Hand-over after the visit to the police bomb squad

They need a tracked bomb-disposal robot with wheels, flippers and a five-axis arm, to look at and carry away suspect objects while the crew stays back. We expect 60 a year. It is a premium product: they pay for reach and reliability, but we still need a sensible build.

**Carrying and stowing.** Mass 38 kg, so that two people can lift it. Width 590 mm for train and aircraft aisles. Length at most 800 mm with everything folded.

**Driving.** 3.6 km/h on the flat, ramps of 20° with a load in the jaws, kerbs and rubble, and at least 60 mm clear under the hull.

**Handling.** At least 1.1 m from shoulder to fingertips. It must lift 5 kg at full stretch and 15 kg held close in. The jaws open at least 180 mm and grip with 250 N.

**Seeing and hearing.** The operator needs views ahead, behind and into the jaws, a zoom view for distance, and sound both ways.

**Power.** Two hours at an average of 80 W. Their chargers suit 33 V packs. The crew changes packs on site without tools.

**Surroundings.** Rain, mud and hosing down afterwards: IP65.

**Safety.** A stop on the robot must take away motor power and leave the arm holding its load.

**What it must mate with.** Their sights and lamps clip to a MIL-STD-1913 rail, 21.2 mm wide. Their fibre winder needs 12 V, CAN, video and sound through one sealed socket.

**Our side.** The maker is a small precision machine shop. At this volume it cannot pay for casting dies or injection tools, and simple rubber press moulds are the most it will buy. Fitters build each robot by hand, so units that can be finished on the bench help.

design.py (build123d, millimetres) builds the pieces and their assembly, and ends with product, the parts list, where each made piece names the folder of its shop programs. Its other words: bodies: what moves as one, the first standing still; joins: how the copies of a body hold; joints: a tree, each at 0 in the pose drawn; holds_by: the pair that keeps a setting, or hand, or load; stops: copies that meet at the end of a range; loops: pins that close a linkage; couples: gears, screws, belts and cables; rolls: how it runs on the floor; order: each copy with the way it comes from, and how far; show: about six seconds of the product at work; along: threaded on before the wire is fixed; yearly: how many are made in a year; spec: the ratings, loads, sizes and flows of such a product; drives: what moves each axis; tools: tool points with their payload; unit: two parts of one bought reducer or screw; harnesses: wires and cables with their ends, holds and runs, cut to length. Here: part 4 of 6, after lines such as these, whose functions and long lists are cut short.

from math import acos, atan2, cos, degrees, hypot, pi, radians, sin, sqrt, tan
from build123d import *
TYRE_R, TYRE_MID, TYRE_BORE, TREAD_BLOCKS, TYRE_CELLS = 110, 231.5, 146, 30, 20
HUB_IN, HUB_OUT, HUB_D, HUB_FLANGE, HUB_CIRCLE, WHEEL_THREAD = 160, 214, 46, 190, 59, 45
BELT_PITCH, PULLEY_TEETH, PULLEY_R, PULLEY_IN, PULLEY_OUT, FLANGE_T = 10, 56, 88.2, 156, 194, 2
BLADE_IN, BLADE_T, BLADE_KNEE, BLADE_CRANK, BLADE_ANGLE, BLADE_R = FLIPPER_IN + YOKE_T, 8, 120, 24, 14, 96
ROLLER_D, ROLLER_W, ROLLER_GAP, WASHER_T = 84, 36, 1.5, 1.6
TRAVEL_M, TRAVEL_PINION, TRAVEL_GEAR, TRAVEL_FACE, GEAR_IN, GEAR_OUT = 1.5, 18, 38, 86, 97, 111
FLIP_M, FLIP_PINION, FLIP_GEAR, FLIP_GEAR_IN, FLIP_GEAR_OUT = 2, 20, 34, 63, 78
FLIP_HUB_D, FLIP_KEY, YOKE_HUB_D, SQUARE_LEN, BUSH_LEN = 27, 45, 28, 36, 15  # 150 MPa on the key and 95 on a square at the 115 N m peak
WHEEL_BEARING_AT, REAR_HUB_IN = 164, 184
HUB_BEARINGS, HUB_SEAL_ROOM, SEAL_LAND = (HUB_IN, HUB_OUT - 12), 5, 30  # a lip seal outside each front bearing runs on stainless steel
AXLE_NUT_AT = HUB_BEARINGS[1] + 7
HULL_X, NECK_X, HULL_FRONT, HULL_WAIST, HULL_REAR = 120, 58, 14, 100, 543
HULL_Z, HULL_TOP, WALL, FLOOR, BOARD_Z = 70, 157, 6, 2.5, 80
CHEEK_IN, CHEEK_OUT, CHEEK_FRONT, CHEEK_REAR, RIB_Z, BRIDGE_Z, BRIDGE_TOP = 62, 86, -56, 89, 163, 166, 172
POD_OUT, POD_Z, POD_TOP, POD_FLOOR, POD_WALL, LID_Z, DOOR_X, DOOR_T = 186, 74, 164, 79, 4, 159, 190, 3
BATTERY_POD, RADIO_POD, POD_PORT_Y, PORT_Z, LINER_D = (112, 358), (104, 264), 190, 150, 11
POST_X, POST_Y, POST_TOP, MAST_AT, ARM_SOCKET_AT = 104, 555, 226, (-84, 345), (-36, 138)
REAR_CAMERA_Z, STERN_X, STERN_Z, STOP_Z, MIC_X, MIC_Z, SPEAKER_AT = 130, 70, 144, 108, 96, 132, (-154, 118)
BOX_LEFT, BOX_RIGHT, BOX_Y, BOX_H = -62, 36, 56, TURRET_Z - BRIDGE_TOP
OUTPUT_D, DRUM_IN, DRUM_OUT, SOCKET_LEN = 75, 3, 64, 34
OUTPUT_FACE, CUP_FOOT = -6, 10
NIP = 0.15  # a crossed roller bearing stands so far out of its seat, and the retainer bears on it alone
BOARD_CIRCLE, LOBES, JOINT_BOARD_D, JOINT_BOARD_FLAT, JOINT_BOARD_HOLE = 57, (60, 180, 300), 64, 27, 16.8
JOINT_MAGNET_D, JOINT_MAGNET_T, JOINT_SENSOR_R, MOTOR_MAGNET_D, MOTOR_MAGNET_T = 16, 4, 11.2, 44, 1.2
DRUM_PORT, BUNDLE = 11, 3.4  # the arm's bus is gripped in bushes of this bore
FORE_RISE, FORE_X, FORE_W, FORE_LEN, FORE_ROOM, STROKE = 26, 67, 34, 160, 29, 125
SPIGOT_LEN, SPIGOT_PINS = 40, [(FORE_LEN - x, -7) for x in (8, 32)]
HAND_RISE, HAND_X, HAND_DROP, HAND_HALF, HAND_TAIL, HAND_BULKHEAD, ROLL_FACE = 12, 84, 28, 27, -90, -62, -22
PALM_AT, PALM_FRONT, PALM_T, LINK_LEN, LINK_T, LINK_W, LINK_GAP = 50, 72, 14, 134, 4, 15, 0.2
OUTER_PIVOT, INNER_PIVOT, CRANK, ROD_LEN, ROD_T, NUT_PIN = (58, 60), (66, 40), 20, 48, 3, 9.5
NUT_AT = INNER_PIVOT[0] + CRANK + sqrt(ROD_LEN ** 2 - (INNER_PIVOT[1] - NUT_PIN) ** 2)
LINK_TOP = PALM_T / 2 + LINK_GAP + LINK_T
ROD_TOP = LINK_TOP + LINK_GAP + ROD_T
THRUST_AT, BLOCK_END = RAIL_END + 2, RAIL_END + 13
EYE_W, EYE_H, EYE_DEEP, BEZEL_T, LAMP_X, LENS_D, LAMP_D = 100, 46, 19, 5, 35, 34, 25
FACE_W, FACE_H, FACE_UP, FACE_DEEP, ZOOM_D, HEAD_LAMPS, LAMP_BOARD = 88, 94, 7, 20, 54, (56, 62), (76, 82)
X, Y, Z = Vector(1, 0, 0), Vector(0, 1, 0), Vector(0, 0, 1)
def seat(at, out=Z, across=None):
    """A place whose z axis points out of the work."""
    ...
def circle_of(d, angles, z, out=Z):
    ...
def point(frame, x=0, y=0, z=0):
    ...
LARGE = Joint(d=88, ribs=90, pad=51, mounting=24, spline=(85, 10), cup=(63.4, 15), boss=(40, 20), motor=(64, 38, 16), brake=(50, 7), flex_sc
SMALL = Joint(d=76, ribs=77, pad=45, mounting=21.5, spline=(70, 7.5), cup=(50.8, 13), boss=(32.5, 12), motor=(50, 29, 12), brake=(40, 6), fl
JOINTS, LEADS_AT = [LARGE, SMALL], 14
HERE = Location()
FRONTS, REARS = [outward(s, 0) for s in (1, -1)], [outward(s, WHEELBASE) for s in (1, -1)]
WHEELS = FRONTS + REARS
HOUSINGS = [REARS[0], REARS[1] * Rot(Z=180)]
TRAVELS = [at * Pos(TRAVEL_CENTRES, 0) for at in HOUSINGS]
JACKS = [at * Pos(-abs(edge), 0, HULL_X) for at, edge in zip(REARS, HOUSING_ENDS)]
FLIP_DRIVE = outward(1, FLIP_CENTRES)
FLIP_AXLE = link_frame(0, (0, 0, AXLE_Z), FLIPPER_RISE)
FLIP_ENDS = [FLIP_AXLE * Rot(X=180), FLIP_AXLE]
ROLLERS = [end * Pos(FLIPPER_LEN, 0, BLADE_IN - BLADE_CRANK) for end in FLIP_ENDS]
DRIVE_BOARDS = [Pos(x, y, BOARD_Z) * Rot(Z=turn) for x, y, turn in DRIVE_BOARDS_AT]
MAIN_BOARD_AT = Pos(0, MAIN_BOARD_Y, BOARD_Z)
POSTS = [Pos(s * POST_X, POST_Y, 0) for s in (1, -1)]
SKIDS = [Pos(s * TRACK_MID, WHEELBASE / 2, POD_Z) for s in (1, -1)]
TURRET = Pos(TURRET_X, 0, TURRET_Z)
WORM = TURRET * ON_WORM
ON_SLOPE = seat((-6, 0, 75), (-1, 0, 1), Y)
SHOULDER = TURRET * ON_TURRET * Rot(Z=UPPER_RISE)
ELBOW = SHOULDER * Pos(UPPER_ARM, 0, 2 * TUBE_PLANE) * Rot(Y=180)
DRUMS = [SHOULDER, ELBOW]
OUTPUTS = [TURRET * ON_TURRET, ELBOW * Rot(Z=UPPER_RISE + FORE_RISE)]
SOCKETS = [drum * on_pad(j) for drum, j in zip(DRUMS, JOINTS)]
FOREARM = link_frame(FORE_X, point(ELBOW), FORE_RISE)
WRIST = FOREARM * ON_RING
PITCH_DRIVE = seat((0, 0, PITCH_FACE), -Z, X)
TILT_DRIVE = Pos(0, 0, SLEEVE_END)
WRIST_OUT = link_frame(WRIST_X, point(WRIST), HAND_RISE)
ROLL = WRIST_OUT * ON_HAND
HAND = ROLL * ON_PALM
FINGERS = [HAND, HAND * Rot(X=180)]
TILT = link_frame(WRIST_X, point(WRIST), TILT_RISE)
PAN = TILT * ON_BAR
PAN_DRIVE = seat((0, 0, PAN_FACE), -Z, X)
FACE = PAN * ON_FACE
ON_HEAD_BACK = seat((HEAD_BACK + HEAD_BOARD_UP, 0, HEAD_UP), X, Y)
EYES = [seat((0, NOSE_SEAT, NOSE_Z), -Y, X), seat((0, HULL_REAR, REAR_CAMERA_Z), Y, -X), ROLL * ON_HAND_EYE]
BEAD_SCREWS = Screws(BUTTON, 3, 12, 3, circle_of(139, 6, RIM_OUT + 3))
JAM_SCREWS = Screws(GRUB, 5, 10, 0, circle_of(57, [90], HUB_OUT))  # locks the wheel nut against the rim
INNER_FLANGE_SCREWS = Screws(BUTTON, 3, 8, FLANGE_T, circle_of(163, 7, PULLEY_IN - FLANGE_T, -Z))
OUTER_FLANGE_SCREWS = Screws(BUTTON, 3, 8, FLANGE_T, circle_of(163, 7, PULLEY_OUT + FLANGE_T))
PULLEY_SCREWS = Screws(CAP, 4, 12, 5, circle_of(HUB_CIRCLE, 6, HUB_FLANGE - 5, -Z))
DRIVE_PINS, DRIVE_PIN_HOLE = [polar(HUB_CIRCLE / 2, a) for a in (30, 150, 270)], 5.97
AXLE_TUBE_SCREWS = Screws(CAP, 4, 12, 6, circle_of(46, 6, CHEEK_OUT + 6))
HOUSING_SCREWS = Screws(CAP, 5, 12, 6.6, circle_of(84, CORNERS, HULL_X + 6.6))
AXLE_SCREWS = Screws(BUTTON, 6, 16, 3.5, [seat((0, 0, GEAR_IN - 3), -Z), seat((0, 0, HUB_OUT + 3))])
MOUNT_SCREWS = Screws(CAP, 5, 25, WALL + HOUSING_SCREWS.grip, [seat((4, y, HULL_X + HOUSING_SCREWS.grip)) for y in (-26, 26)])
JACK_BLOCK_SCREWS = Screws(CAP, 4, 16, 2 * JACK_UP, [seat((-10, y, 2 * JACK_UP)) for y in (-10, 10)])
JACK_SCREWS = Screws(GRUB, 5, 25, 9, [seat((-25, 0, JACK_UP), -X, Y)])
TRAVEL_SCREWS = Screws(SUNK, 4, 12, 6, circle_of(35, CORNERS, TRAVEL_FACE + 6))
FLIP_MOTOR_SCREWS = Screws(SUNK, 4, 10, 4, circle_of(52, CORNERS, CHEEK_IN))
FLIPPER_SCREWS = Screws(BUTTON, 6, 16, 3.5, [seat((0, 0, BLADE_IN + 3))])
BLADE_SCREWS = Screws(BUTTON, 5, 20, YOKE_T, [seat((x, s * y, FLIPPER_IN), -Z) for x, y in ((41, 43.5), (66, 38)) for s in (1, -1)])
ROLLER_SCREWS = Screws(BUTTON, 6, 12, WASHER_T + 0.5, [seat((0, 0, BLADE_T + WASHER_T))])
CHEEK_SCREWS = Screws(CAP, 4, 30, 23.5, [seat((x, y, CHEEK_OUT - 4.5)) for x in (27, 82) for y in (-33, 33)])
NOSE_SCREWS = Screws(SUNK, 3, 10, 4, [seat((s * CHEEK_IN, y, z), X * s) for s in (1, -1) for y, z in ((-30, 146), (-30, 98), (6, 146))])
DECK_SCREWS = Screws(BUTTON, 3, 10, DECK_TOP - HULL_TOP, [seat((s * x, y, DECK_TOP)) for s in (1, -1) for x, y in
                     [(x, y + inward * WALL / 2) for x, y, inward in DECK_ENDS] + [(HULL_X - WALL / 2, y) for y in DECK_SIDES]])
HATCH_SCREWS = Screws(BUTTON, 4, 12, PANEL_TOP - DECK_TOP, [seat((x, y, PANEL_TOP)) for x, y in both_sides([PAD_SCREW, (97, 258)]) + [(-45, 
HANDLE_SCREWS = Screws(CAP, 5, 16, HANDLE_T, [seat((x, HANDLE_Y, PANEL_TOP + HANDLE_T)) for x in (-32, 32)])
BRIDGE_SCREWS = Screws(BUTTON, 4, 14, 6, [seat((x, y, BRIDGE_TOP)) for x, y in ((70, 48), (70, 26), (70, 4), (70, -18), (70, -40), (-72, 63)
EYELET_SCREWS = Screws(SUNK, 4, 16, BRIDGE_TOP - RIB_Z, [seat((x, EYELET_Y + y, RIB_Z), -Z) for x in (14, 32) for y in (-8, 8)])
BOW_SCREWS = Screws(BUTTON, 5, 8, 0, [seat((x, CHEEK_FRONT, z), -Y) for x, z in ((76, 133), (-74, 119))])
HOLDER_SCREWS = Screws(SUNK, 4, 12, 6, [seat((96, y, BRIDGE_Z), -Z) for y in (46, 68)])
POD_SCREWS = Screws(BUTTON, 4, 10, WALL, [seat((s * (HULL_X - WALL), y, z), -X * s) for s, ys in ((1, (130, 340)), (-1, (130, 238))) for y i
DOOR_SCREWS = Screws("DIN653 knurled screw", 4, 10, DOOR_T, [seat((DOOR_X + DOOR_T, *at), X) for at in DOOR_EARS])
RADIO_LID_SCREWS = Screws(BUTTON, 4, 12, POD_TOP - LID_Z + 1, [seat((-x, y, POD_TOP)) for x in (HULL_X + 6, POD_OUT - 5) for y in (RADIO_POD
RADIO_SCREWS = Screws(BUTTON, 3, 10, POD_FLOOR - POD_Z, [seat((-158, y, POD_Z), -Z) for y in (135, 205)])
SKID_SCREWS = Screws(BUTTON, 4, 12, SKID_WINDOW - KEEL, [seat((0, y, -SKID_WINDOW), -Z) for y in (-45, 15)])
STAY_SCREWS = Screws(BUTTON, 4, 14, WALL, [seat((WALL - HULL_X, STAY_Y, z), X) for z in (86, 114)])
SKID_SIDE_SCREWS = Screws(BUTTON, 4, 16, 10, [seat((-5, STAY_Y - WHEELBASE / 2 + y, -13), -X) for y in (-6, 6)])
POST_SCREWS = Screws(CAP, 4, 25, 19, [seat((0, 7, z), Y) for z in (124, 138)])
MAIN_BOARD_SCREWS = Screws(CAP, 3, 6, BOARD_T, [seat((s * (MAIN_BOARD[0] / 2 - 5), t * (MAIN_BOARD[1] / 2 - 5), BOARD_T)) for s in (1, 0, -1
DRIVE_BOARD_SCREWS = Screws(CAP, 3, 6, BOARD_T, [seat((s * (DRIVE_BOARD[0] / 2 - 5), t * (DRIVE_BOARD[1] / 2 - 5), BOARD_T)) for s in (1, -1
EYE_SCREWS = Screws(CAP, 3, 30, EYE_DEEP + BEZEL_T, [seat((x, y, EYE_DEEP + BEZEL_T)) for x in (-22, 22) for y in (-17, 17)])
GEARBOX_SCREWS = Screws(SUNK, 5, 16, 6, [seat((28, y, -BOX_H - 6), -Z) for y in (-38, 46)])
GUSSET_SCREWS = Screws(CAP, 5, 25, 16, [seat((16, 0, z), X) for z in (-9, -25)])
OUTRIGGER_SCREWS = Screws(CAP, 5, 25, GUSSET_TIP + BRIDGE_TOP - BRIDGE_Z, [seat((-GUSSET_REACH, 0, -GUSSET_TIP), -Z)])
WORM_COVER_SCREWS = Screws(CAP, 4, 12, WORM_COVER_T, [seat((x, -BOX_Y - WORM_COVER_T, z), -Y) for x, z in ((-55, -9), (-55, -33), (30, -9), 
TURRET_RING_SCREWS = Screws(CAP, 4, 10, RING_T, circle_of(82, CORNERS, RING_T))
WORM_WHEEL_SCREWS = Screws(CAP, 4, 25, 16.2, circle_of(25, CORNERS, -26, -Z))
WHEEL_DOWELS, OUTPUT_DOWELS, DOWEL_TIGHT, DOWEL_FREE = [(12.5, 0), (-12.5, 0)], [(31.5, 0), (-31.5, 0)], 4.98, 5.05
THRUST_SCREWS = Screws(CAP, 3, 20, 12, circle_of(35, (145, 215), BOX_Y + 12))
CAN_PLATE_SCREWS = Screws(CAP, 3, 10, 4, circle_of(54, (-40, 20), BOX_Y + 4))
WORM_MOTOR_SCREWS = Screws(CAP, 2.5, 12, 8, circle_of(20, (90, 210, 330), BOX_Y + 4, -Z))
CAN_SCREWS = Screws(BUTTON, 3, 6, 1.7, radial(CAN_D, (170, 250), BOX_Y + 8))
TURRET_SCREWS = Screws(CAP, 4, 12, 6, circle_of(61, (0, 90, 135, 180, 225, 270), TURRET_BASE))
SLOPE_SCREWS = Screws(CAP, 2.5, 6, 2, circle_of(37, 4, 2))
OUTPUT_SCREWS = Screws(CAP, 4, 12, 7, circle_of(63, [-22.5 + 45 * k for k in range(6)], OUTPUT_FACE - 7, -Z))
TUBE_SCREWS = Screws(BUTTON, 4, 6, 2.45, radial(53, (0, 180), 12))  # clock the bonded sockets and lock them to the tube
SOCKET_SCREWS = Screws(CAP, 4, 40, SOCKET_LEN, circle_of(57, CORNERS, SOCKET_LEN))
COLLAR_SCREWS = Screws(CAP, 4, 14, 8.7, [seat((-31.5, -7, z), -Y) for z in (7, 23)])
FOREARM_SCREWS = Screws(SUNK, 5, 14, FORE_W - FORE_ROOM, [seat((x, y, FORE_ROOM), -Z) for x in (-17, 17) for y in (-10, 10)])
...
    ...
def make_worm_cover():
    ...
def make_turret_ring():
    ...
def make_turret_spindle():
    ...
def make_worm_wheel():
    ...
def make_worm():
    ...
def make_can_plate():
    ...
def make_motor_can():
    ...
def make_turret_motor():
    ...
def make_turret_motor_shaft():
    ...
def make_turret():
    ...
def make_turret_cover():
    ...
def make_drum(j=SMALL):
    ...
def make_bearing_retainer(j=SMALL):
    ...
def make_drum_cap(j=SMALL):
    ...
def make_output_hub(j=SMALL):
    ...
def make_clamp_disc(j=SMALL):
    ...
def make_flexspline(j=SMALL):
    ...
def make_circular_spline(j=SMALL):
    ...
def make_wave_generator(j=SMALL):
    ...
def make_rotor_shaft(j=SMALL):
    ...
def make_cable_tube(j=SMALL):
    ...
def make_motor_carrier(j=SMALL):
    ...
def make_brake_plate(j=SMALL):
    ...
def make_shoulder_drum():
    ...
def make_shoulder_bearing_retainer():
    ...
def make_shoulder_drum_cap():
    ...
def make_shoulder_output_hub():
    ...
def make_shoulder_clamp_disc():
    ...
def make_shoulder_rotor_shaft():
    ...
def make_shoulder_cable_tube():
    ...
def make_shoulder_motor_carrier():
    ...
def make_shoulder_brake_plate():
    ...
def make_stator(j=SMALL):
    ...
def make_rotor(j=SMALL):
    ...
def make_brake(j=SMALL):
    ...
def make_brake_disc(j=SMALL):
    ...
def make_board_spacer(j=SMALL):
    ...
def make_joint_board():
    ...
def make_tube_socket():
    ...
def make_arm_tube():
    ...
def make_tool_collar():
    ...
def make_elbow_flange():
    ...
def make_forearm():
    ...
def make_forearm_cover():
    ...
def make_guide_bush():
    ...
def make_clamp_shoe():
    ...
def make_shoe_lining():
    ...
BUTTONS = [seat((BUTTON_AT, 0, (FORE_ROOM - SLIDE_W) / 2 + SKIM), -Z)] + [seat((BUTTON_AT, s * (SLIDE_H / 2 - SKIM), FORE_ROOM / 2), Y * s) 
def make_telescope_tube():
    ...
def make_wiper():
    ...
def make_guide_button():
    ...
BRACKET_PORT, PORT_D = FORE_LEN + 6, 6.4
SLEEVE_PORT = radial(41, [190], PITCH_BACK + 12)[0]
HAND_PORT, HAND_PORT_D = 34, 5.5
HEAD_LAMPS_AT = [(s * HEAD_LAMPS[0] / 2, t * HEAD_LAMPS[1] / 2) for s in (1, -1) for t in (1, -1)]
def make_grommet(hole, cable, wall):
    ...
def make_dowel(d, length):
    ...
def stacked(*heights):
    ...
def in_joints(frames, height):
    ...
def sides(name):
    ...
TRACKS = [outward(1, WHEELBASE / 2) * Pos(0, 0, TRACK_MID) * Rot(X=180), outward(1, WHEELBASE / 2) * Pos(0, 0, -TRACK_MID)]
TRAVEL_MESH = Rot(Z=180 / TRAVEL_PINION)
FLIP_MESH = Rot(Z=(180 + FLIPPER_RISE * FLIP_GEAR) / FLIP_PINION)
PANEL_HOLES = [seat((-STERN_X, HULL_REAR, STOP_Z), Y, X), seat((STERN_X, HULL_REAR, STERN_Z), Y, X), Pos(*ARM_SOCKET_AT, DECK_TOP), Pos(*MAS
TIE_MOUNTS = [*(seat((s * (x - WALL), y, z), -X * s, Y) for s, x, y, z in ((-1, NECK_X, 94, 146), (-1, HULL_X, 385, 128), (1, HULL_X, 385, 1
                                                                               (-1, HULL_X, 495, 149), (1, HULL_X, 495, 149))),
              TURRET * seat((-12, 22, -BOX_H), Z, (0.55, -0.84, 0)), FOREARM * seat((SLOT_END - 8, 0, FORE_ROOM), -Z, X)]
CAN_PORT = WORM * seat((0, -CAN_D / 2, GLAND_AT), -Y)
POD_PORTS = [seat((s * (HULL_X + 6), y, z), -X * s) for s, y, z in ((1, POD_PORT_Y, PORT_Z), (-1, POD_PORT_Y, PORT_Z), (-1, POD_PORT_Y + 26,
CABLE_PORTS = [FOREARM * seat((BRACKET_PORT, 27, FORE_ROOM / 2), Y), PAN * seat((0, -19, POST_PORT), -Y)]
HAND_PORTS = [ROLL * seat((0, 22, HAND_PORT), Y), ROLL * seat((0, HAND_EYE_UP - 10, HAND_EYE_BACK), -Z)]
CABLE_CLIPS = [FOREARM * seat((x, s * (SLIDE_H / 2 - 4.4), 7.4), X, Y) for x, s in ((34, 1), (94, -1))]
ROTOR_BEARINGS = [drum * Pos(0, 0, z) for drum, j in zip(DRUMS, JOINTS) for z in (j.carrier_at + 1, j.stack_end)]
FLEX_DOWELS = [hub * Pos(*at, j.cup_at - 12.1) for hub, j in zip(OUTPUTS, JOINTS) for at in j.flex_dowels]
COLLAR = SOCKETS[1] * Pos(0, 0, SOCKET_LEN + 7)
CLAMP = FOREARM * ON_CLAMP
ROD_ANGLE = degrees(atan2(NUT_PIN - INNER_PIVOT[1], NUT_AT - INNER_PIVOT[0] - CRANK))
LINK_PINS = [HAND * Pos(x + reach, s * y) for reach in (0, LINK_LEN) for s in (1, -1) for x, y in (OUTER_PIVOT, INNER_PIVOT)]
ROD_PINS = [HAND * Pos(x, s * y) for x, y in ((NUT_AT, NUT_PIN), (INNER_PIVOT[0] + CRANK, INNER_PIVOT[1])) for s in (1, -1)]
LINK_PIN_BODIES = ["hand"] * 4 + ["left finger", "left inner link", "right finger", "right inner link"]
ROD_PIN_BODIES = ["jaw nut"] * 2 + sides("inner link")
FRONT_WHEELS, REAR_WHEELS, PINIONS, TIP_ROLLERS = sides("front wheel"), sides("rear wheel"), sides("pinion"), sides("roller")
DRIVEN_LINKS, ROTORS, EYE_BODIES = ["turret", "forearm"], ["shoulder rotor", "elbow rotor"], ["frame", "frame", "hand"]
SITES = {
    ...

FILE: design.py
    "Skid stay": ([HERE], "frame"),
    "Stay screw": ([HERE], "frame", STAY_SCREWS.seats),
    "Skid side screw": (SKIDS[1:], "frame", SKID_SIDE_SCREWS.seats),
    "Bridge": ([HERE], "frame"),
    "Bridge screw": ([HERE], "frame", BRIDGE_SCREWS.seats),
    "Lifting eye": ([HERE], "frame"),
    "Eyelet screw": ([HERE], "frame", EYELET_SCREWS.seats),
    "Tool holder": ([HERE], "frame"),
    "Holder screw": ([HERE], "frame", HOLDER_SCREWS.seats),
    # Electrics in the hull
    "Battery": ([HERE], "frame"),
    "Radio": ([HERE], "frame"),
    "Radio screw": ([HERE], "frame", RADIO_SCREWS.seats),
    "Speaker": ([seat((SPEAKER_AT[0], RADIO_POD[1] - POD_WALL, SPEAKER_AT[1]), -Y)], "frame"),
    "Microphone": ([seat((s * MIC_X, HULL_WAIST, MIC_Z), -Y) for s in (1, -1)], "frame"),
    "Stop button": (PANEL_HOLES[:1], "frame"),
    "Stop button nut": (PANEL_HOLES[:1], "frame", stacked(-3 - WALL)),
    "Power switch": (PANEL_HOLES[4:], "frame"),
    "Service socket": (PANEL_HOLES[1:2], "frame"),
    "Arm socket": (PANEL_HOLES[2:3], "frame"),
    "Mast": (PANEL_HOLES[3:4], "frame"),
    "Panel nut": ([at * Pos(0, 0, -3 - wall) for at, wall in zip(PANEL_HOLES[1:], (WALL, 3, 3, WALL))], "frame"),
    "Arm plug": (PANEL_HOLES[2:3], "frame"),
    "Antenna post": (POSTS, "frame"),
    "Post screw": (POSTS, "frame", POST_SCREWS.seats),
    "Antenna socket": (POSTS, "frame", stacked(POST_TOP)),
    "Antenna": (POSTS, "frame", stacked(POST_TOP)),
    "Main board": ([MAIN_BOARD_AT], "frame"),
    "Main board screw": ([MAIN_BOARD_AT], "frame", MAIN_BOARD_SCREWS.seats),
    "Drive board": (DRIVE_BOARDS, "frame"),
    "Drive board screw": (DRIVE_BOARDS, "frame", DRIVE_BOARD_SCREWS.seats),
    "Tie mount": (TIE_MOUNTS, ["frame"] * 9 + ["forearm"]),
    "Port liner": ([HERE], "frame", POD_PORTS),
    "Can liner": ([WORM], "frame", [Pos(*CAN_WIRE_HOLE, BOX_Y)]),
    "Post liner": (POSTS, "frame", [seat((0, HULL_REAR - POST_Y, PORT_Z), -Y)]),
    "Column bush": ([TURRET * Pos(-3, 0, 46)], "turret"),
    "Drum bush": ([drum * seat((j.pad, *j.wire_hole), -X) for drum, j in zip(DRUMS, JOINTS)], "upper arm"),
    "Bow bush": ([seat((0, HULL_FRONT + WALL, 143), -Y)], "frame"),
    "Duct bush": ([ROLL * Pos(0, HAND_DROP + 0.5, -26)], "wrist"),
    "Port grommet": (CABLE_PORTS, ["slide", "camera bar"]),
    "Hand grommet": (HAND_PORTS, "hand"),
    "Cable clip": (CABLE_CLIPS, "slide"),
    # Travel drives
    "Motor mount": (TRAVELS, "frame"),
    "Mount screw": (TRAVELS, "frame", MOUNT_SCREWS.seats),
    "Travel motor": (TRAVELS, "frame"),
    "Travel motor shaft": (TRAVELS, PINIONS, [TRAVEL_MESH]),
    "Travel screw": (TRAVELS, "frame", TRAVEL_SCREWS.seats),
    "Travel pinion": (TRAVELS, PINIONS, [TRAVEL_MESH]),
    "Travel gear": (REARS, REAR_WHEELS),
    "Axle housing": (HOUSINGS, "frame"),
    "Housing gasket": (HOUSINGS, "frame"),
    "Housing screw": (REARS, "frame", HOUSING_SCREWS.seats),
    "Jack block": (JACKS, "frame"),
    "Jack block screw": (JACKS, "frame", JACK_BLOCK_SCREWS.seats),
    "Jack screw": (JACKS, "frame", JACK_SCREWS.seats),
    "Jack nut": (JACKS, "frame", [at * Pos(0, 0, -JACK_SCREWS.grip) for at in JACK_SCREWS.seats]),
    "Rear axle": (REARS, REAR_WHEELS),
    "Axle bearing inner": (REARS, REAR_WHEELS, stacked(121)),
    "Axle bearing outer": (REARS, "frame", stacked(121)),
    "Wheel bearing inner": (REARS, REAR_WHEELS, stacked(WHEEL_BEARING_AT)),
    "Wheel bearing outer": (REARS, "frame", stacked(WHEEL_BEARING_AT)),
    "Seal collar": (REARS, REAR_WHEELS, stacked(WHEEL_BEARING_AT + 12)),
    "Axle seal": (REARS, "frame", stacked(WHEEL_BEARING_AT + 12.5)),
    "Axle key": (REARS, REAR_WHEELS, [Pos(6.5, 0, z) for z in AXLE_KEYS]),
    "Rear hub": (REARS, REAR_WHEELS),
    "Front hub": (FRONTS, FRONT_WHEELS),
    "End washer": ([at * Pos(0, 0, z) for at in REARS for z in (GEAR_IN - 3, HUB_OUT)] + [at * Pos(0, 0, BLADE_IN) for at in FLIP_ENDS], [wheel for wheel in REAR_WHEELS for _ in range(2)] + ["flippers"] * 2),
    "Axle screw": (REARS, REAR_WHEELS, AXLE_SCREWS.seats),
    "Axle tube": (FRONTS, "frame"),
    "Axle tube screw": (FRONTS, "frame", AXLE_TUBE_SCREWS.seats),
    "Hub bearing inner": (FRONTS, "frame", stacked(*HUB_BEARINGS)),
    "Hub bearing outer": (FRONTS, FRONT_WHEELS, stacked(*HUB_BEARINGS)),
    "Hub spacer": (FRONTS, "frame", stacked(HUB_IN + 7)),
    "Hub seal": (FRONTS, FRONT_WHEELS, [seat((0, 0, HUB_IN - 1), -Z), seat((0, 0, AXLE_NUT_AT + 1))]),
    "Seal sleeve": (FRONTS, "frame", stacked(HUB_IN - 8)),
    "Axle nut": (FRONTS, "frame"),
    # Tracks and wheels
    "Pulley": (WHEELS, FRONT_WHEELS + REAR_WHEELS),
    "Pulley screw": (WHEELS, FRONT_WHEELS + REAR_WHEELS, PULLEY_SCREWS.seats),
    "Pulley flange": (WHEELS, FRONT_WHEELS + REAR_WHEELS, stacked(PULLEY_IN - FLANGE_T, PULLEY_OUT)),
    "Inner flange screw": (WHEELS, FRONT_WHEELS + REAR_WHEELS, INNER_FLANGE_SCREWS.seats),
    "Outer flange screw": (WHEELS, FRONT_WHEELS + REAR_WHEELS, OUTER_FLANGE_SCREWS.seats),
    "Track": (TRACKS, "frame"),
    "Track cord": (TRACKS, "frame"),
    "Drive pin": (WHEELS, FRONT_WHEELS + REAR_WHEELS, [Pos(*at, HUB_FLANGE) for at in DRIVE_PINS]),
    "Rim": (WHEELS, FRONT_WHEELS + REAR_WHEELS),
    "Tyre": (WHEELS, FRONT_WHEELS + REAR_WHEELS, stacked(TYRE_MID)),
    "Bead ring": (WHEELS, FRONT_WHEELS + REAR_WHEELS),
    "Bead screw": (WHEELS, FRONT_WHEELS + REAR_WHEELS, BEAD_SCREWS.seats),
    "Wheel nut": (WHEELS, FRONT_WHEELS + REAR_WHEELS),
    "Jam screw": (WHEELS, FRONT_WHEELS + REAR_WHEELS, JAM_SCREWS.seats),
    # Flippers
    "Flipper motor": ([FLIP_DRIVE], "frame"),
    "Flipper motor shaft": ([FLIP_DRIVE], "flipper pinion", [FLIP_MESH]),
    "Flip motor screw": ([FLIP_DRIVE], "frame", FLIP_MOTOR_SCREWS.seats),
    "Flipper pinion": ([FLIP_DRIVE], "flipper pinion", [FLIP_MESH]),
    "Flipper gear": (FLIP_ENDS[:1], "flippers"),
    "Flipper shaft": ([FLIP_AXLE], "flippers"),
    "Flipper key": (FLIP_ENDS[:1], "flippers", [Pos(5, 0, FLIP_GEAR_OUT - FLIP_KEY)]),
    "Shaft bush": (FRONTS, "frame", stacked(CHEEK_OUT - 4, HUB_OUT - 8)),
    "Shaft O-ring": (FRONTS, "frame", stacked(HUB_OUT - 8.85)),
    "Flipper sleeve": (FLIP_ENDS, "flippers", stacked(HUB_OUT + 7.3)),
    "Flipper yoke": (FLIP_ENDS, "flippers"),
    "Flipper": (FLIP_ENDS, "flippers"),
    "Blade screw": (FLIP_ENDS, "flippers", BLADE_SCREWS.seats),
    "Flipper screw": (FLIP_ENDS, "flippers", FLIPPER_SCREWS.seats),
    "Roller": (ROLLERS, TIP_ROLLERS),
    "Roller bush": (ROLLERS, TIP_ROLLERS, stacked(2.8 - ROLLER_GAP - ROLLER_W)),
    "Roller axle": (ROLLERS, "flippers"),
    "Roller spacer": (ROLLERS, "flippers", stacked(-ROLLER_GAP - 3)),
    "Roller washer": (ROLLERS, "flippers", stacked(BLADE_T)),
    "Roller screw": (ROLLERS, "flippers", ROLLER_SCREWS.seats),
    # Turret
    "Turret gearbox": ([TURRET], "frame"),
    "Gearbox screw": ([TURRET], "frame", GEARBOX_SCREWS.seats),
    "Worm cover": ([TURRET], "frame"),
    "Worm cover screw": ([TURRET], "frame", WORM_COVER_SCREWS.seats),
    "Grease plug": ([TURRET], "frame", [Pos(-43, 40, 0)]),
    "Turret bearing inner": ([TURRET], "turret", stacked(-10)),
    "Turret bearing outer": ([TURRET], "frame", stacked(-10)),
    "Turret ring": ([TURRET], "frame"),
    "Turret ring screw": ([TURRET], "frame", TURRET_RING_SCREWS.seats),
    "Turret seal": ([TURRET], "frame", stacked(0.5)),
    "Turret spindle": ([TURRET], "turret"),
    "Worm wheel": ([TURRET], "turret"),
    "Worm wheel screw": ([TURRET], "turret", WORM_WHEEL_SCREWS.seats),
    "Wheel dowel": ([TURRET], "turret", [Pos(*at, -18) for at in WHEEL_DOWELS]),
    "Worm": ([WORM], "worm"),
    "Worm bearing inner": ([WORM], "worm", stacked(0.5 - BOX_Y, BOX_Y - 6)),
    "Worm bearing outer": ([WORM], "frame", stacked(0.5 - BOX_Y, BOX_Y - 6)),
    "Worm shim": ([WORM], "frame", stacked(-BOX_Y)),
    "Can plate": ([WORM], "frame"),
    "Can plate screw": ([WORM], "frame", CAN_PLATE_SCREWS.seats),
    "Thrust screw": ([WORM], "frame", THRUST_SCREWS.seats),
    "Turret motor": ([WORM], "frame"),
    "Turret motor shaft": ([WORM], "worm"),
    "Worm motor screw": ([WORM], "frame", WORM_MOTOR_SCREWS.seats),
    "Motor can": ([WORM], "frame"),
    "Can screw": ([WORM], "frame", CAN_SCREWS.seats),
    "Can grommet": ([CAN_PORT], "frame"),
    "Turret": ([TURRET], "turret"),
    "Turret screw": ([TURRET], "turret", TURRET_SCREWS.seats),
    "Turret cover": ([TURRET * ON_SLOPE], "turret"),
    "Slope screw": ([TURRET * ON_SLOPE], "turret", SLOPE_SCREWS.seats),
    # Shoulder and elbow
    "Drum": ([ELBOW], "upper arm"),
    "Shoulder drum": ([SHOULDER], "upper arm"),
    "Joint bearing inner": (DRUMS, DRIVEN_LINKS, stacked(DRUM_IN)),
    "Joint bearing outer": (DRUMS, "upper arm", stacked(DRUM_IN)),
    "Bearing retainer": ([ELBOW], "upper arm"),
    "Shoulder bearing retainer": ([SHOULDER], "upper arm"),
    "Retainer screw": ([ELBOW], "upper arm", SMALL.retainer_screws.seats),
    "Shoulder retainer screw": ([SHOULDER], "upper arm", LARGE.retainer_screws.seats),
    "Joint seal": (DRUMS, "upper arm", stacked(0.8)),
    "Bearing shim": (OUTPUTS, DRIVEN_LINKS, stacked(DRUM_IN - NIP)),
    "Output hub": (OUTPUTS[1:], "forearm"),
    "Shoulder output hub": (OUTPUTS[:1], "turret"),
    "Output dowel": (OUTPUTS, DRIVEN_LINKS, [Pos(*at, OUTPUT_FACE - 5) for at in OUTPUT_DOWELS]),
    "Flex dowel": (FLEX_DOWELS, [link for link in DRIVEN_LINKS for _ in range(2)]),
    "Clamp disc": (OUTPUTS[1:], "forearm"),
    "Shoulder clamp disc": (OUTPUTS[:1], "turret"),
    "Cable tube": (OUTPUTS[1:], "forearm", stacked(OUTPUT_FACE)),
    "Shoulder cable tube": (OUTPUTS[:1], "turret", stacked(OUTPUT_FACE)),
    "Flexspline": (OUTPUTS[1:], "forearm"),
    "Shoulder flexspline": (OUTPUTS[:1], "turret"),
    "Flex screw": (OUTPUTS[1:], "forearm", SMALL.flex_screws.seats),
    "Shoulder flex screw": (OUTPUTS[:1], "turret", LARGE.flex_screws.seats),
    "Circular spline": ([ELBOW], "upper arm"),
    "Shoulder circular spline": ([SHOULDER], "upper arm"),
    "Wave generator": ([ELBOW], "elbow rotor"),
    "Shoulder wave generator": ([SHOULDER], "shoulder rotor"),
    "Rotor shaft": ([ELBOW], "elbow rotor"),
    "Shoulder rotor shaft": ([SHOULDER], "shoulder rotor"),
    "Rotor bearing inner": (ROTOR_BEARINGS, [rotor for rotor in ROTORS for _ in range(2)]),
    "Rotor bearing outer": (ROTOR_BEARINGS, "upper arm"),
    "Motor carrier": ([ELBOW], "upper arm"),
    "Shoulder motor carrier": ([SHOULDER], "upper arm"),
    "Spline screw": ([ELBOW], "upper arm", SMALL.spline_screws.seats),
    "Shoulder spline screw": ([SHOULDER], "upper arm", LARGE.spline_screws.seats),
    "Stator": ([ELBOW], "upper arm"),
    "Shoulder stator": ([SHOULDER], "upper arm"),
    "Rotor": ([ELBOW], "elbow rotor", stacked(SMALL.stack_at + 0.7)),
    "Shoulder rotor": ([SHOULDER], "shoulder rotor", stacked(LARGE.stack_at + 0.7)),
    "Brake plate": ([ELBOW], "upper arm"),
    "Shoulder brake plate": ([SHOULDER], "upper arm"),
    "Brake plate screw": ([SHOULDER], "upper arm", LARGE.plate_screws.seats),
    "Brake": ([ELBOW], "upper arm"),
    "Shoulder brake": ([SHOULDER], "upper arm"),
    "Brake disc": ([ELBOW], "elbow rotor"),
    "Shoulder brake disc": ([SHOULDER], "shoulder rotor"),
    "Brake screw": ([ELBOW], "upper arm", SMALL.brake_screws.seats),
    "Shoulder brake screw": ([SHOULDER], "upper arm", LARGE.brake_screws.seats),
    "Motor encoder ring": (in_joints(DRUMS, lambda j: j.brake_end + 0.2), ROTORS),
    "Joint encoder ring": (in_joints(OUTPUTS, lambda j: j.tube_end - JOINT_MAGNET_T), DRIVEN_LINKS),
    "Board spacer": ([ELBOW], "upper arm", circle_of(BOARD_CIRCLE, LOBES, SMALL.brake_at)),
    "Shoulder board spacer": ([SHOULDER], "upper arm", circle_of(BOARD_CIRCLE, LOBES, LARGE.brake_at)),
    "Joint board": (in_joints(DRUMS, lambda j: j.board_at), "upper arm"),
    "Joint board screw": ([ELBOW], "upper arm", SMALL.board_screws.seats),
    "Shoulder joint board screw": ([SHOULDER], "upper arm", LARGE.board_screws.seats),
    "Drum cap": ([ELBOW], "upper arm"),
    "Shoulder drum cap": ([SHOULDER], "upper arm"),
    "Cap screw": ([ELBOW], "upper arm", SMALL.cap_screws.seats),
    "Shoulder cap screw": ([SHOULDER], "upper arm", LARGE.cap_screws.seats),
    "Tube socket": (SOCKETS, "upper arm"),
    "Socket screw": (SOCKETS, "upper arm", SOCKET_SCREWS.seats),
    "Arm tube": (SOCKETS[:1], "upper arm", stacked(2)),
    "Tube screw": (SOCKETS, "upper arm", TUBE_SCREWS.seats),
    "Tool collar": ([COLLAR], "upper arm"),
    "Collar screw": ([COLLAR], "upper arm", COLLAR_SCREWS.seats),
    # Forearm
    "Elbow flange": ([FOREARM], "forearm"),
    "Output screw": (OUTPUTS, DRIVEN_LINKS, OUTPUT_SCREWS.seats),
    "Forearm": ([FOREARM], "forearm"),
    "Forearm screw": ([FOREARM], "forearm", FOREARM_SCREWS.seats),
    "Forearm cover": ([FOREARM], "forearm"),
    "Fore cover screw": ([FOREARM], "forearm", FORE_COVER_SCREWS.seats),
    "Guide bush": ([FOREARM], "forearm"),
    "Wiper": ([FOREARM], "forearm"),
    "Telescope tube": ([FOREARM], "slide"),
    "Guide button": ([FOREARM], "slide", BUTTONS),
    "Clamp shoe": ([FOREARM], "forearm"),
    "Shoe lining": ([FOREARM], "forearm"),
    "Clamp boss": ([CLAMP], "forearm"),
    "Boss screw": ([CLAMP], "forearm", BOSS_SCREWS.seats),
    "Clamp knob": ([CLAMP], "forearm"),
    "Wrist bracket": ([FOREARM], "slide"),
    "Spigot pin": ([FOREARM], "slide", [Pos(*at, FORE_ROOM / 2 - 12) for at in SPIGOT_PINS]),
    # Wrist
    "Pitch actuator": ([WRIST * PITCH_DRIVE], "slide"),
    "Pitch O-ring": ([WRIST * PITCH_DRIVE], "slide", stacked(0.65)),
    "Pitch case screw": ([WRIST * PITCH_DRIVE], "slide", PITCH_CASE_SCREWS.seats),
    "Pitch back screw": ([WRIST * PITCH_DRIVE], "slide", PITCH_BACK_SCREWS.seats),
    "Pitch output": ([WRIST_OUT * PITCH_DRIVE], "wrist"),
    "Pitch out screw": ([WRIST_OUT * PITCH_DRIVE], "wrist", PITCH_OUT_SCREWS.seats),
    "Wrist sleeve": ([WRIST], "slide"),
    "Tilt housing": ([WRIST], "slide"),
    "Sleeve grommet": ([WRIST * SLEEVE_PORT], "slide"),
    "Wrist housing": ([WRIST_OUT], "wrist"),
    "Roll seal": ([ROLL], "wrist", stacked(24.5)),
    "Wrist cap": ([WRIST_OUT], "wrist"),
    "Wrist cap screw": ([WRIST_OUT], "wrist", WRIST_CAP_SCREWS.seats),
    "Tail cover": ([ROLL], "wrist"),
    "Tail screw": ([ROLL], "wrist", TAIL_SCREWS.seats),
    "Roll actuator": ([ROLL], "wrist", stacked(ROLL_FACE)),
    "Roll back screw": ([ROLL], "wrist", ROLL_BACK_SCREWS.seats),
    "Roll output": ([ROLL], "hand", stacked(ROLL_FACE)),
    "Roll out screw": ([ROLL], "hand", ROLL_OUT_SCREWS.seats),
    "Slip ring": ([ROLL], "wrist", stacked(HAND_BULKHEAD - 0.3)),
    "Slip ring rotor": ([ROLL], "hand", stacked(HAND_BULKHEAD - 0.3)),
    # Gripper
    "Jaw housing": ([ROLL], "hand"),
    "Jaw motor": ([ROLL], "hand"),
    "Jaw motor shaft": ([ROLL], "lead screw"),
    "Jaw motor screw": ([ROLL], "hand", JAW_MOTOR_SCREWS.seats),
    "Jaw coupling": ([ROLL], "lead screw"),
    "Lead screw": ([ROLL], "lead screw"),
    "Thrust bearing inner": ([ROLL], "lead screw", stacked(THRUST_AT)),
    "Thrust bearing outer": ([ROLL], "hand", stacked(THRUST_AT)),
    "Screw lock nut": ([ROLL], "lead screw", stacked(THRUST_AT - 4)),
    "Bearing block": ([ROLL], "hand"),
    "Bearing cover": ([ROLL], "hand"),
    "Block screw": ([ROLL], "hand", BLOCK_SCREWS.seats),
    "Palm": ([HAND], "hand"),
    "Palm screw": ([ROLL], "hand", PALM_SCREWS.seats),
    "Jaw nut": ([HAND * Pos(NUT_AT, 0)], "jaw nut"),
    "Outer link": (FINGERS, sides("outer link"), [Pos(*OUTER_PIVOT, z) for z in (-LINK_TOP, LINK_TOP - LINK_T)]),
    "Inner link": (FINGERS, sides("inner link"), [Pos(*INNER_PIVOT, z) for z in (-LINK_TOP, LINK_TOP - LINK_T)]),
    "Push rod": (FINGERS, sides("push rod"), [Pos(INNER_PIVOT[0] + CRANK, INNER_PIVOT[1], z) * Rot(Z=ROD_ANGLE) for z in (-ROD_TOP, ROD_TOP - ROD_T)]),
    "Finger": (FINGERS, sides("finger")),
    "Jaw plate": (FINGERS, sides("finger")),
    "Jaw screw": (FINGERS, sides("finger"), JAW_SCREWS.seats),
    "Jaw pad": (FINGERS, sides("finger")),
    "Link pin": (LINK_PINS, LINK_PIN_BODIES),
    "Rod pin": (ROD_PINS, ROD_PIN_BODIES),
    "Link clip": (LINK_PINS, LINK_PIN_BODIES, stacked(-LINK_TOP - 0.8)),
    "Rod clip": (ROD_PINS, ROD_PIN_BODIES, stacked(-ROD_TOP - 0.8)),
    # Front, rear and gripper cameras
    "Gripper camera body": ([ROLL], "hand"),
    "Hand eye screw": ([ROLL], "hand", HAND_EYE_SCREWS.seats),
    "Camera case": (EYES, EYE_BODIES),
    "Camera module": (EYES, EYE_BODIES),
    "Camera bezel": (EYES, EYE_BODIES),
    "Eye screw": (EYES, EYE_BODIES, EYE_SCREWS.seats),
    "Lens window": (EYES, EYE_BODIES, stacked(EYE_DEEP)),
    "Lamp window": (EYES, EYE_BODIES, [Pos(*at, EYE_DEEP) for at in LAMPS]),
    # Main camera
    "Camera servo": ([WRIST * TILT_DRIVE, PAN * PAN_DRIVE], ["slide", "camera head"]),
    "Servo O-ring": ([WRIST * TILT_DRIVE, PAN * PAN_DRIVE], ["slide", "camera head"], stacked(0.65)),
    "Servo case screw": ([WRIST * TILT_DRIVE, PAN * PAN_DRIVE], ["slide", "camera head"], SERVO_CASE_SCREWS.seats),
    "Camera servo output": ([TILT * TILT_DRIVE, PAN * PAN_DRIVE], "camera bar"),
    "Tilt yoke": ([TILT], "camera bar"),
    "Yoke screw": ([TILT * TILT_DRIVE], "camera bar", YOKE_SCREWS.seats),
    "Camera bar": ([TILT], "camera bar"),
    "Bar screw": ([TILT], "camera bar", BAR_SCREWS.seats),
    "Accessory rail": ([TILT], "camera bar"),
    "Rail screw": ([TILT], "camera bar", RAIL_SCREWS.seats),
    "Pan post": ([PAN], "camera bar"),
    "Pan screw": ([PAN * PAN_DRIVE], "camera bar", PAN_SCREWS.seats),
    "Camera neck": ([PAN], "camera head"),
    "Neck screw": ([PAN], "camera head", NECK_SCREWS.seats),
    "Head case": ([PAN], "camera head"),
    "Head back": ([PAN], "camera head"),
    "Head board": ([PAN * ON_HEAD_BACK], "camera head"),
    "Head board screw": ([PAN * ON_HEAD_BACK], "camera head", HEAD_BOARD_SCREWS.seats),

    "Head screw": ([PAN], "camera head", HEAD_SCREWS.seats),
    "Zoom camera": ([PAN], "camera head"),
    "Zoom screw": ([PAN], "camera head", ZOOM_SCREWS.seats),
    "Head frame": ([FACE], "camera head"),
    "Head bezel": ([FACE], "camera head"),
    "Lamp board": ([FACE], "camera head", stacked(10)),
    "Face screw": ([FACE], "camera head", FACE_SCREWS.seats),
    "Lamp board spacer": ([FACE], "camera head", [Pos(*point(at)[:2], 4) for at in FACE_SCREWS.seats]),
    "Face plate": ([FACE], "camera head"),
    "Zoom window": ([FACE], "camera head", stacked(12)),
    "Lamp lens": ([FACE], "camera head", [Pos(*at, FACE_DEEP - 3) for at in HEAD_LAMPS_AT]),
}


def placed(name, piece):
    units, _, *places = SITES[name]
    return [unit * at * piece for unit in units for at in (places[0] if places else [HERE])]


def copies(name, unit=None):
    units, _, *places = SITES[name]
    each = len(places[0]) if places else 1
    return [f"{name}-{k * each + i + 1}" for k in (range(len(units)) if unit is None else [unit]) for i in range(each)]


if __name__ == "__main__":
    assembly = Compound(children=[
        *placed("Hull", make_hull()),  # Hull
        *placed("Deck gasket", make_deck_gasket()),  # Deck gasket
        *placed("Deck", make_deck()),  # Deck
        *placed("Deck screw", make_screw(DECK_SCREWS)),  # Deck screw
        *placed("Clinch nut", make_clinch_nut()),  # Clinch nut
        *placed("Hatch gasket", make_hatch_gasket()),  # Hatch gasket
        *placed("Hatch", make_hatch()),  # Hatch
        *placed("Hatch screw", make_screw(HATCH_SCREWS)),  # Hatch screw
        *placed("Handle", make_handle()),  # Handle
        *placed("Handle block", make_handle_block()),  # Handle block
        *placed("Handle pin", make_dowel(5, 30)),  # Handle pin
        *placed("Handle screw", make_screw(HANDLE_SCREWS)),  # Handle screw
        *placed("Motor plate", make_motor_plate()),  # Motor plate
        *placed("Cheek plate", make_cheek_plate()),  # Cheek plate
        *placed("Nose", make_nose()),  # Nose
        *placed("Nose screw", make_screw(NOSE_SCREWS)),  # Nose screw
        *placed("Left cheek", make_left_cheek()),  # Left cheek
        *placed("Right cheek", make_right_cheek()),  # Right cheek
        *placed("Cheek screw", make_screw(CHEEK_SCREWS)),  # Cheek screw
        *placed("Bow screw", make_screw(BOW_SCREWS)),  # Bow screw
        *placed("Gusset", make_gusset()),  # Gusset
        *placed("Gusset screw", make_screw(GUSSET_SCREWS)),  # Gusset screw
        *placed("Outrigger screw", make_screw(OUTRIGGER_SCREWS)),  # Outrigger screw
        *placed("Battery pod", make_battery_pod()),  # Battery pod
        *placed("Radio pod", make_radio_pod()),  # Radio pod
        *placed("Pod screw", make_screw(POD_SCREWS)),  # Pod screw
        *placed("Battery gasket", make_battery_gasket()),  # Battery gasket
        *placed("Radio gasket", make_radio_gasket()),  # Radio gasket
        *placed("Battery door", make_battery_door()),  # Battery door
        *placed("Radio lid", make_radio_lid()),  # Radio lid
        *placed("Door screw", make_screw(DOOR_SCREWS)),  # Door screw
        *placed("Radio lid screw", make_screw(RADIO_LID_SCREWS)),  # Radio lid screw
        *placed("Skid", make_skid()),  # Skid
        *placed("Skid screw", make_screw(SKID_SCREWS)),  # Skid screw
        *placed("Skid stay", make_skid_stay()),  # Skid stay
        *placed("Stay screw", make_screw(STAY_SCREWS)),  # Stay screw
        *placed("Skid side screw", make_screw(SKID_SIDE_SCREWS)),  # Skid side screw
        *placed("Bridge", make_bridge()),  # Bridge
        *placed("Bridge screw", make_screw(BRIDGE_SCREWS)),  # Bridge screw
        *placed("Lifting eye", make_lifting_eye()),  # Lifting eye
        *placed("Eyelet screw", make_screw(EYELET_SCREWS)),  # Eyelet screw
        *placed("Tool holder", make_tool_holder()),  # Tool holder
        *placed("Holder screw", make_screw(HOLDER_SCREWS)),  # Holder screw
        *placed("Battery", make_battery()),  # Battery
        *placed("Radio", make_radio()),  # Radio
        *placed("Radio screw", make_screw(RADIO_SCREWS)),  # Radio screw
        *placed("Speaker", make_speaker()),  # Speaker
        *placed("Microphone", make_microphone()),  # Microphone
        *placed("Stop button", make_stop_button()),  # Stop button
        *placed("Stop button nut", make_stop_button_nut()),  # Stop button nut
        *placed("Power switch", make_power_switch()),  # Power switch
        *placed("Service socket", make_panel_socket()),  # Service socket
        *placed("Arm socket", make_panel_socket()),  # Arm socket
        *placed("Mast", make_mast()),  # Mast
        *placed("Panel nut", make_panel_nut()),  # Panel nut
        *placed("Arm plug", make_arm_plug()),  # Arm plug
        *placed("Antenna post", make_antenna_post()),  # Antenna post
        *placed("Post screw", make_screw(POST_SCREWS)),  # Post screw
        *placed("Antenna socket", make_antenna_socket()),  # Antenna socket
        *placed("Antenna", make_antenna()),  # Antenna
        *placed("Main board", make_main_board()),  # Main board
        *placed("Main board screw", make_screw(MAIN_BOARD_SCREWS)),  # Main board screw
        *placed("Drive board", make_drive_board()),  # Drive board
        *placed("Drive board screw", make_screw(DRIVE_BOARD_SCREWS)),  # Drive board screw
        *placed("Tie mount", make_tie_mount()),  # Tie mount
        *placed("Port liner", make_ring(9, LINER_D + 0.4, 12, 0)),  # Port liner
        *placed("Can liner", make_ring(5, 7.3, 12, 0)),  # Can liner
        *placed("Post liner", make_ring(5, 7.3, 8, 0)),  # Post liner
        *placed("Column bush", make_ring(BUNDLE, 24.8, 8)),  # Column bush
        *placed("Drum bush", make_ring(BUNDLE, DRUM_PORT + 0.5, 4)),  # Drum bush
        *placed("Bow bush", make_ring(2.8, 10.4, WALL)),  # Bow bush
        *placed("Duct bush", make_ring(4, 9.4, 4)),  # Duct bush
        *placed("Port grommet", make_grommet(PORT_D, 3.7, 2.5)),  # Port grommet
        *placed("Hand grommet", make_grommet(HAND_PORT_D, 3, 2.5)),  # Hand grommet
        *placed("Cable clip", make_cable_clip()),  # Cable clip
        *placed("Motor mount", make_motor_mount()),  # Motor mount
        *placed("Mount screw", make_screw(MOUNT_SCREWS)),  # Mount screw
        *placed("Travel motor", make_travel_motor()),  # Travel motor
        *placed("Travel motor shaft", make_travel_motor_shaft()),  # Travel motor shaft
        *placed("Travel screw", make_screw(TRAVEL_SCREWS)),  # Travel screw
        *placed("Travel pinion", make_travel_pinion()),  # Travel pinion
        *placed("Travel gear", make_travel_gear()),  # Travel gear
        *placed("Axle housing", make_axle_housing()),  # Axle housing
        *placed("Housing gasket", make_housing_gasket()),  # Housing gasket
        *placed("Housing screw", make_screw(HOUSING_SCREWS)),  # Housing screw
        *placed("Jack block", make_jack_block()),  # Jack block
        *placed("Jack block screw", make_screw(JACK_BLOCK_SCREWS)),  # Jack block screw
        *placed("Jack screw", make_screw(JACK_SCREWS)),  # Jack screw
        *placed("Jack nut", make_jack_nut()),  # Jack nut
        *placed("Rear axle", make_rear_axle()),  # Rear axle
        *placed("Axle bearing inner", make_inner_ring(20, 32, 7)),  # Axle bearing inner
        *placed("Axle bearing outer", make_outer_ring(20, 32, 7)),  # Axle bearing outer
        *placed("Wheel bearing inner", make_inner_ring(20, 42, 12)),  # Wheel bearing inner
        *placed("Wheel bearing outer", make_outer_ring(20, 42, 12)),  # Wheel bearing outer
        *placed("Seal collar", make_seal_collar()),  # Seal collar
        *placed("Axle seal", make_lip_seal(25, 42, 4)),  # Axle seal
        *placed("Axle key", make_key(6, 16)),  # Axle key
        *placed("Rear hub", make_rear_hub()),  # Rear hub
        *placed("Front hub", make_front_hub()),  # Front hub
        *placed("End washer", make_end_washer()),  # End washer
        *placed("Axle screw", make_screw(AXLE_SCREWS)),  # Axle screw
        *placed("Axle tube", make_axle_tube()),  # Axle tube
        *placed("Axle tube screw", make_screw(AXLE_TUBE_SCREWS)),  # Axle tube screw
        *placed("Hub bearing inner", make_inner_ring(25, 37, 7)),  # Hub bearing inner
        *placed("Hub bearing outer", make_outer_ring(25, 37, 7)),  # Hub bearing outer
        *placed("Hub spacer", make_hub_spacer()),  # Hub spacer
        *placed("Hub seal", make_lip_seal(SEAL_LAND, 37, 4)),  # Hub seal
        *placed("Seal sleeve", make_seal_sleeve()),  # Seal sleeve
        *placed("Axle nut", make_axle_nut()),  # Axle nut
        *placed("Pulley", make_pulley()),  # Pulley
        *placed("Pulley screw", make_screw(PULLEY_SCREWS)),  # Pulley screw
        *placed("Pulley flange", make_pulley_flange()),  # Pulley flange
        *placed("Inner flange screw", make_screw(INNER_FLANGE_SCREWS)),  # Inner flange screw
        *placed("Outer flange screw", make_screw(OUTER_FLANGE_SCREWS)),  # Outer flange screw
        *placed("Track", make_track()),  # Track
        *placed("Track cord", make_track_cord()),  # Track cord
        *placed("Drive pin", make_dowel(6, 12)),  # Drive pin
        *placed("Rim", make_rim()),  # Rim
        *placed("Tyre", make_tyre()),  # Tyre
        *placed("Bead ring", make_bead_ring()),  # Bead ring
        *placed("Bead screw", make_screw(BEAD_SCREWS)),  # Bead screw
        *placed("Wheel nut", make_wheel_nut()),  # Wheel nut
        *placed("Jam screw", make_screw(JAM_SCREWS)),  # Jam screw
        *placed("Flipper motor", make_flipper_motor()),  # Flipper motor
        *placed("Flipper motor shaft", make_flipper_motor_shaft()),  # Flipper motor shaft
        *placed("Flip motor screw", make_screw(FLIP_MOTOR_SCREWS)),  # Flip motor screw
        *placed("Flipper pinion", make_flipper_pinion()),  # Flipper pinion
        *placed("Flipper gear", make_flipper_gear()),  # Flipper gear
        *placed("Flipper shaft", make_flipper_shaft()),  # Flipper shaft
        *placed("Flipper key", make_key(5, FLIP_KEY)),  # Flipper key
        *placed("Shaft bush", make_ring(16.06, 18.05, BUSH_LEN, 0.2)),  # Shaft bush
        *placed("Shaft O-ring", make_o_ring(16, 1.2)),  # Shaft O-ring
        *placed("Flipper sleeve", make_flipper_sleeve()),  # Flipper sleeve
        *placed("Flipper yoke", make_flipper_yoke()),  # Flipper yoke
        *placed("Flipper", make_flipper()),  # Flipper
        *placed("Blade screw", make_screw(BLADE_SCREWS)),  # Blade screw
        *placed("Flipper screw", make_screw(FLIPPER_SCREWS)),  # Flipper screw
        *placed("Roller", make_roller()),  # Roller
        *placed("Roller bush", make_ring(12, 14, 30, 0.2)),  # Roller bush
        *placed("Roller axle", make_roller_axle()),  # Roller axle
        *placed("Roller spacer", make_roller_spacer()),  # Roller spacer
        *placed("Roller washer", make_ring(6.4, 18, WASHER_T, 0)),  # Roller washer
        *placed("Roller screw", make_screw(ROLLER_SCREWS)),  # Roller screw
        *placed("Turret gearbox", make_turret_gearbox()),  # Turret gearbox
        *placed("Gearbox screw", make_screw(GEARBOX_SCREWS)),  # Gearbox screw
        *placed("Worm cover", make_worm_cover()),  # Worm cover
        *placed("Worm cover screw", make_screw(WORM_COVER_SCREWS)),  # Worm cover screw
        *placed("Grease plug", make_grease_plug()),  # Grease plug
        *placed("Turret bearing inner", make_inner_ring(35, 60, 10)),  # Turret bearing inner
        *placed("Turret bearing outer", make_outer_ring(35, 60, 10)),  # Turret bearing outer
        *placed("Turret ring", make_turret_ring()),  # Turret ring
        *placed("Turret ring screw", make_screw(TURRET_RING_SCREWS)),  # Turret ring screw
        *placed("Turret seal", make_lip_seal(42, 50, 2.5)),  # Turret seal
        *placed("Turret spindle", make_turret_spindle()),  # Turret spindle
        *placed("Worm wheel", make_worm_wheel()),  # Worm wheel
        *placed("Worm wheel screw", make_screw(WORM_WHEEL_SCREWS)),  # Worm wheel screw
        *placed("Wheel dowel", make_dowel(5, 16)),  # Wheel dowel
        *placed("Worm", make_worm()),  # Worm
        *placed("Worm bearing inner", make_inner_ring(12, 24, 6)),  # Worm bearing inner
        *placed("Worm bearing outer", make_outer_ring(12, 24, 6)),  # Worm bearing outer
        *placed("Worm shim", make_ring(20.5, 23.9, 0.5, 0)),  # Worm shim
        *placed("Can plate", make_can_plate()),  # Can plate
        *placed("Can plate screw", make_screw(CAN_PLATE_SCREWS)),  # Can plate screw
        *placed("Thrust screw", make_screw(THRUST_SCREWS)),  # Thrust screw
        *placed("Turret motor", make_turret_motor()),  # Turret motor
        *placed("Turret motor shaft", make_turret_motor_shaft()),  # Turret motor shaft
        *placed("Worm motor screw", make_screw(WORM_MOTOR_SCREWS)),  # Worm motor screw
        *placed("Motor can", make_motor_can()),  # Motor can
        *placed("Can screw", make_screw(CAN_SCREWS)),  # Can screw
        *placed("Can grommet", make_grommet(10, 6, 2.5)),  # Can grommet
        *placed("Turret", make_turret()),  # Turret
        *placed("Turret screw", make_screw(TURRET_SCREWS)),  # Turret screw
        *placed("Turret cover", make_turret_cover()),  # Turret cover
        *placed("Slope screw", make_screw(SLOPE_SCREWS)),  # Slope screw
        *placed("Drum", make_drum()),  # Drum
        *placed("Shoulder drum", make_shoulder_drum()),  # Shoulder drum
        *placed("Joint bearing inner", make_inner_ring(50, 66, 8)),  # Joint bearing inner
        *placed("Joint bearing outer", make_outer_ring(50, 66, 8)),  # Joint bearing outer
        *placed("Bearing retainer", make_bearing_retainer()),  # Bearing retainer
        *placed("Shoulder bearing retainer", make_shoulder_bearing_retainer()),  # Shoulder bearing retainer
        *placed("Retainer screw", make_screw(SMALL.retainer_screws)),  # Retainer screw
        *placed("Shoulder retainer screw", make_screw(LARGE.retainer_screws)),  # Shoulder retainer screw
        *placed("Joint seal", make_lip_seal(54, 60, 2)),  # Joint seal
        *placed("Bearing shim", make_ring(50.1, 54, NIP, 0)),  # Bearing shim
        *placed("Output hub", make_output_hub()),  # Output hub
        *placed("Shoulder output hub", make_shoulder_output_hub()),  # Shoulder output hub
        *placed("Output dowel", make_dowel(5, 10)),  # Output dowel
        *placed("Flex dowel", make_dowel(4, 12)),  # Flex dowel
        *placed("Clamp disc", make_clamp_disc()),  # Clamp disc
        *placed("Shoulder clamp disc", make_shoulder_clamp_disc()),  # Shoulder clamp disc
        *placed("Cable tube", make_cable_tube()),  # Cable tube
        *placed("Shoulder cable tube", make_shoulder_cable_tube()),  # Shoulder cable tube
        *placed("Flexspline", make_flexspline()),  # Flexspline
        *placed("Shoulder flexspline", make_flexspline(LARGE)),  # Shoulder flexspline
        *placed("Flex screw", make_screw(SMALL.flex_screws)),  # Flex screw
        *placed("Shoulder flex screw", make_screw(LARGE.flex_screws)),  # Shoulder flex screw
        *placed("Circular spline", make_circular_spline()),  # Circular spline
        *placed("Shoulder circular spline", make_circular_spline(LARGE)),  # Shoulder circular spline
        *placed("Wave generator", make_wave_generator()),  # Wave generator
        *placed("Shoulder wave generator", make_wave_generator(LARGE)),  # Shoulder wave generator
        *placed("Rotor shaft", make_rotor_shaft()),  # Rotor shaft
        *placed("Shoulder rotor shaft", make_shoulder_rotor_shaft()),  # Shoulder rotor shaft
        *placed("Rotor bearing inner", make_inner_ring(15, 24, 5)),  # Rotor bearing inner
        *placed("Rotor bearing outer", make_outer_ring(15, 24, 5)),  # Rotor bearing outer
        *placed("Motor carrier", make_motor_carrier()),  # Motor carrier
        *placed("Shoulder motor carrier", make_shoulder_motor_carrier()),  # Shoulder motor carrier
        *placed("Spline screw", make_screw(SMALL.spline_screws)),  # Spline screw
        *placed("Shoulder spline screw", make_screw(LARGE.spline_screws)),  # Shoulder spline screw
        *placed("Stator", make_stator()),  # Stator
        *placed("Shoulder stator", make_stator(LARGE)),  # Shoulder stator
        *placed("Rotor", make_rotor()),  # Rotor
        *placed("Shoulder rotor", make_rotor(LARGE)),  # Shoulder rotor
        *placed("Brake plate", make_brake_plate()),  # Brake plate
        *placed("Shoulder brake plate", make_shoulder_brake_plate()),  # Shoulder brake plate
        *placed("Brake plate screw", make_screw(LARGE.plate_screws)),  # Brake plate screw
        *placed("Brake", make_brake()),  # Brake
        *placed("Shoulder brake", make_brake(LARGE)),  # Shoulder brake
        *placed("Brake disc", make_brake_disc()),  # Brake disc
        *placed("Shoulder brake disc", make_brake_disc(LARGE)),  # Shoulder brake disc
        *placed("Brake screw", make_screw(SMALL.brake_screws)),  # Brake screw
        *placed("Shoulder brake screw", make_screw(LARGE.brake_screws)),  # Shoulder brake screw
        *placed("Motor encoder ring", make_ring(14.03, MOTOR_MAGNET_D, MOTOR_MAGNET_T, 0)),  # Motor encoder ring
        *placed("Joint encoder ring", make_ring(10.06, JOINT_MAGNET_D, JOINT_MAGNET_T, 0)),  # Joint encoder ring
        *placed("Board spacer", make_board_spacer()),  # Board spacer
        *placed("Shoulder board spacer", make_board_spacer(LARGE)),  # Shoulder board spacer
        *placed("Joint board", make_joint_board()),  # Joint board
        *placed("Joint board screw", make_screw(SMALL.board_screws)),  # Joint board screw
        *placed("Shoulder joint board screw", make_screw(LARGE.board_screws)),  # Shoulder joint board screw
        *placed("Drum cap", make_drum_cap()),  # Drum cap
        *placed("Shoulder drum cap", make_shoulder_drum_cap()),  # Shoulder drum cap
        *placed("Cap screw", make_screw(SMALL.cap_screws)),  # Cap screw
        *placed("Shoulder cap screw", make_screw(LARGE.cap_screws)),  # Shoulder cap screw
        *placed("Tube socket", make_tube_socket()),  # Tube socket
        *placed("Socket screw", make_screw(SOCKET_SCREWS)),  # Socket screw
        *placed("Arm tube", make_arm_tube()),  # Arm tube
        *placed("Tube screw", make_screw(TUBE_SCREWS)),  # Tube screw
        *placed("Tool collar", make_tool_collar()),  # Tool collar
        *placed("Collar screw", make_screw(COLLAR_SCREWS)),  # Collar screw
        *placed("Elbow flange", make_elbow_flange()),  # Elbow flange
        *placed("Output screw", make_screw(OUTPUT_SCREWS)),  # Output screw
        *placed("Forearm", make_forearm()),  # Forearm
        *placed("Forearm screw", make_screw(FOREARM_SCREWS)),  # Forearm screw
        *placed("Forearm cover", make_forearm_cover()),  # Forearm cover
        *placed("Fore cover screw", make_screw(FORE_COVER_SCREWS)),  # Fore cover screw
        *placed("Guide bush", make_guide_bush()),  # Guide bush
        *placed("Wiper", make_wiper()),  # Wiper
        *placed("Telescope tube", make_telescope_tube()),  # Telescope tube
        *placed("Guide button", make_guide_button()),  # Guide button
        *placed("Clamp shoe", make_clamp_shoe()),  # Clamp shoe
        *placed("Shoe lining", make_shoe_lining()),  # Shoe lining
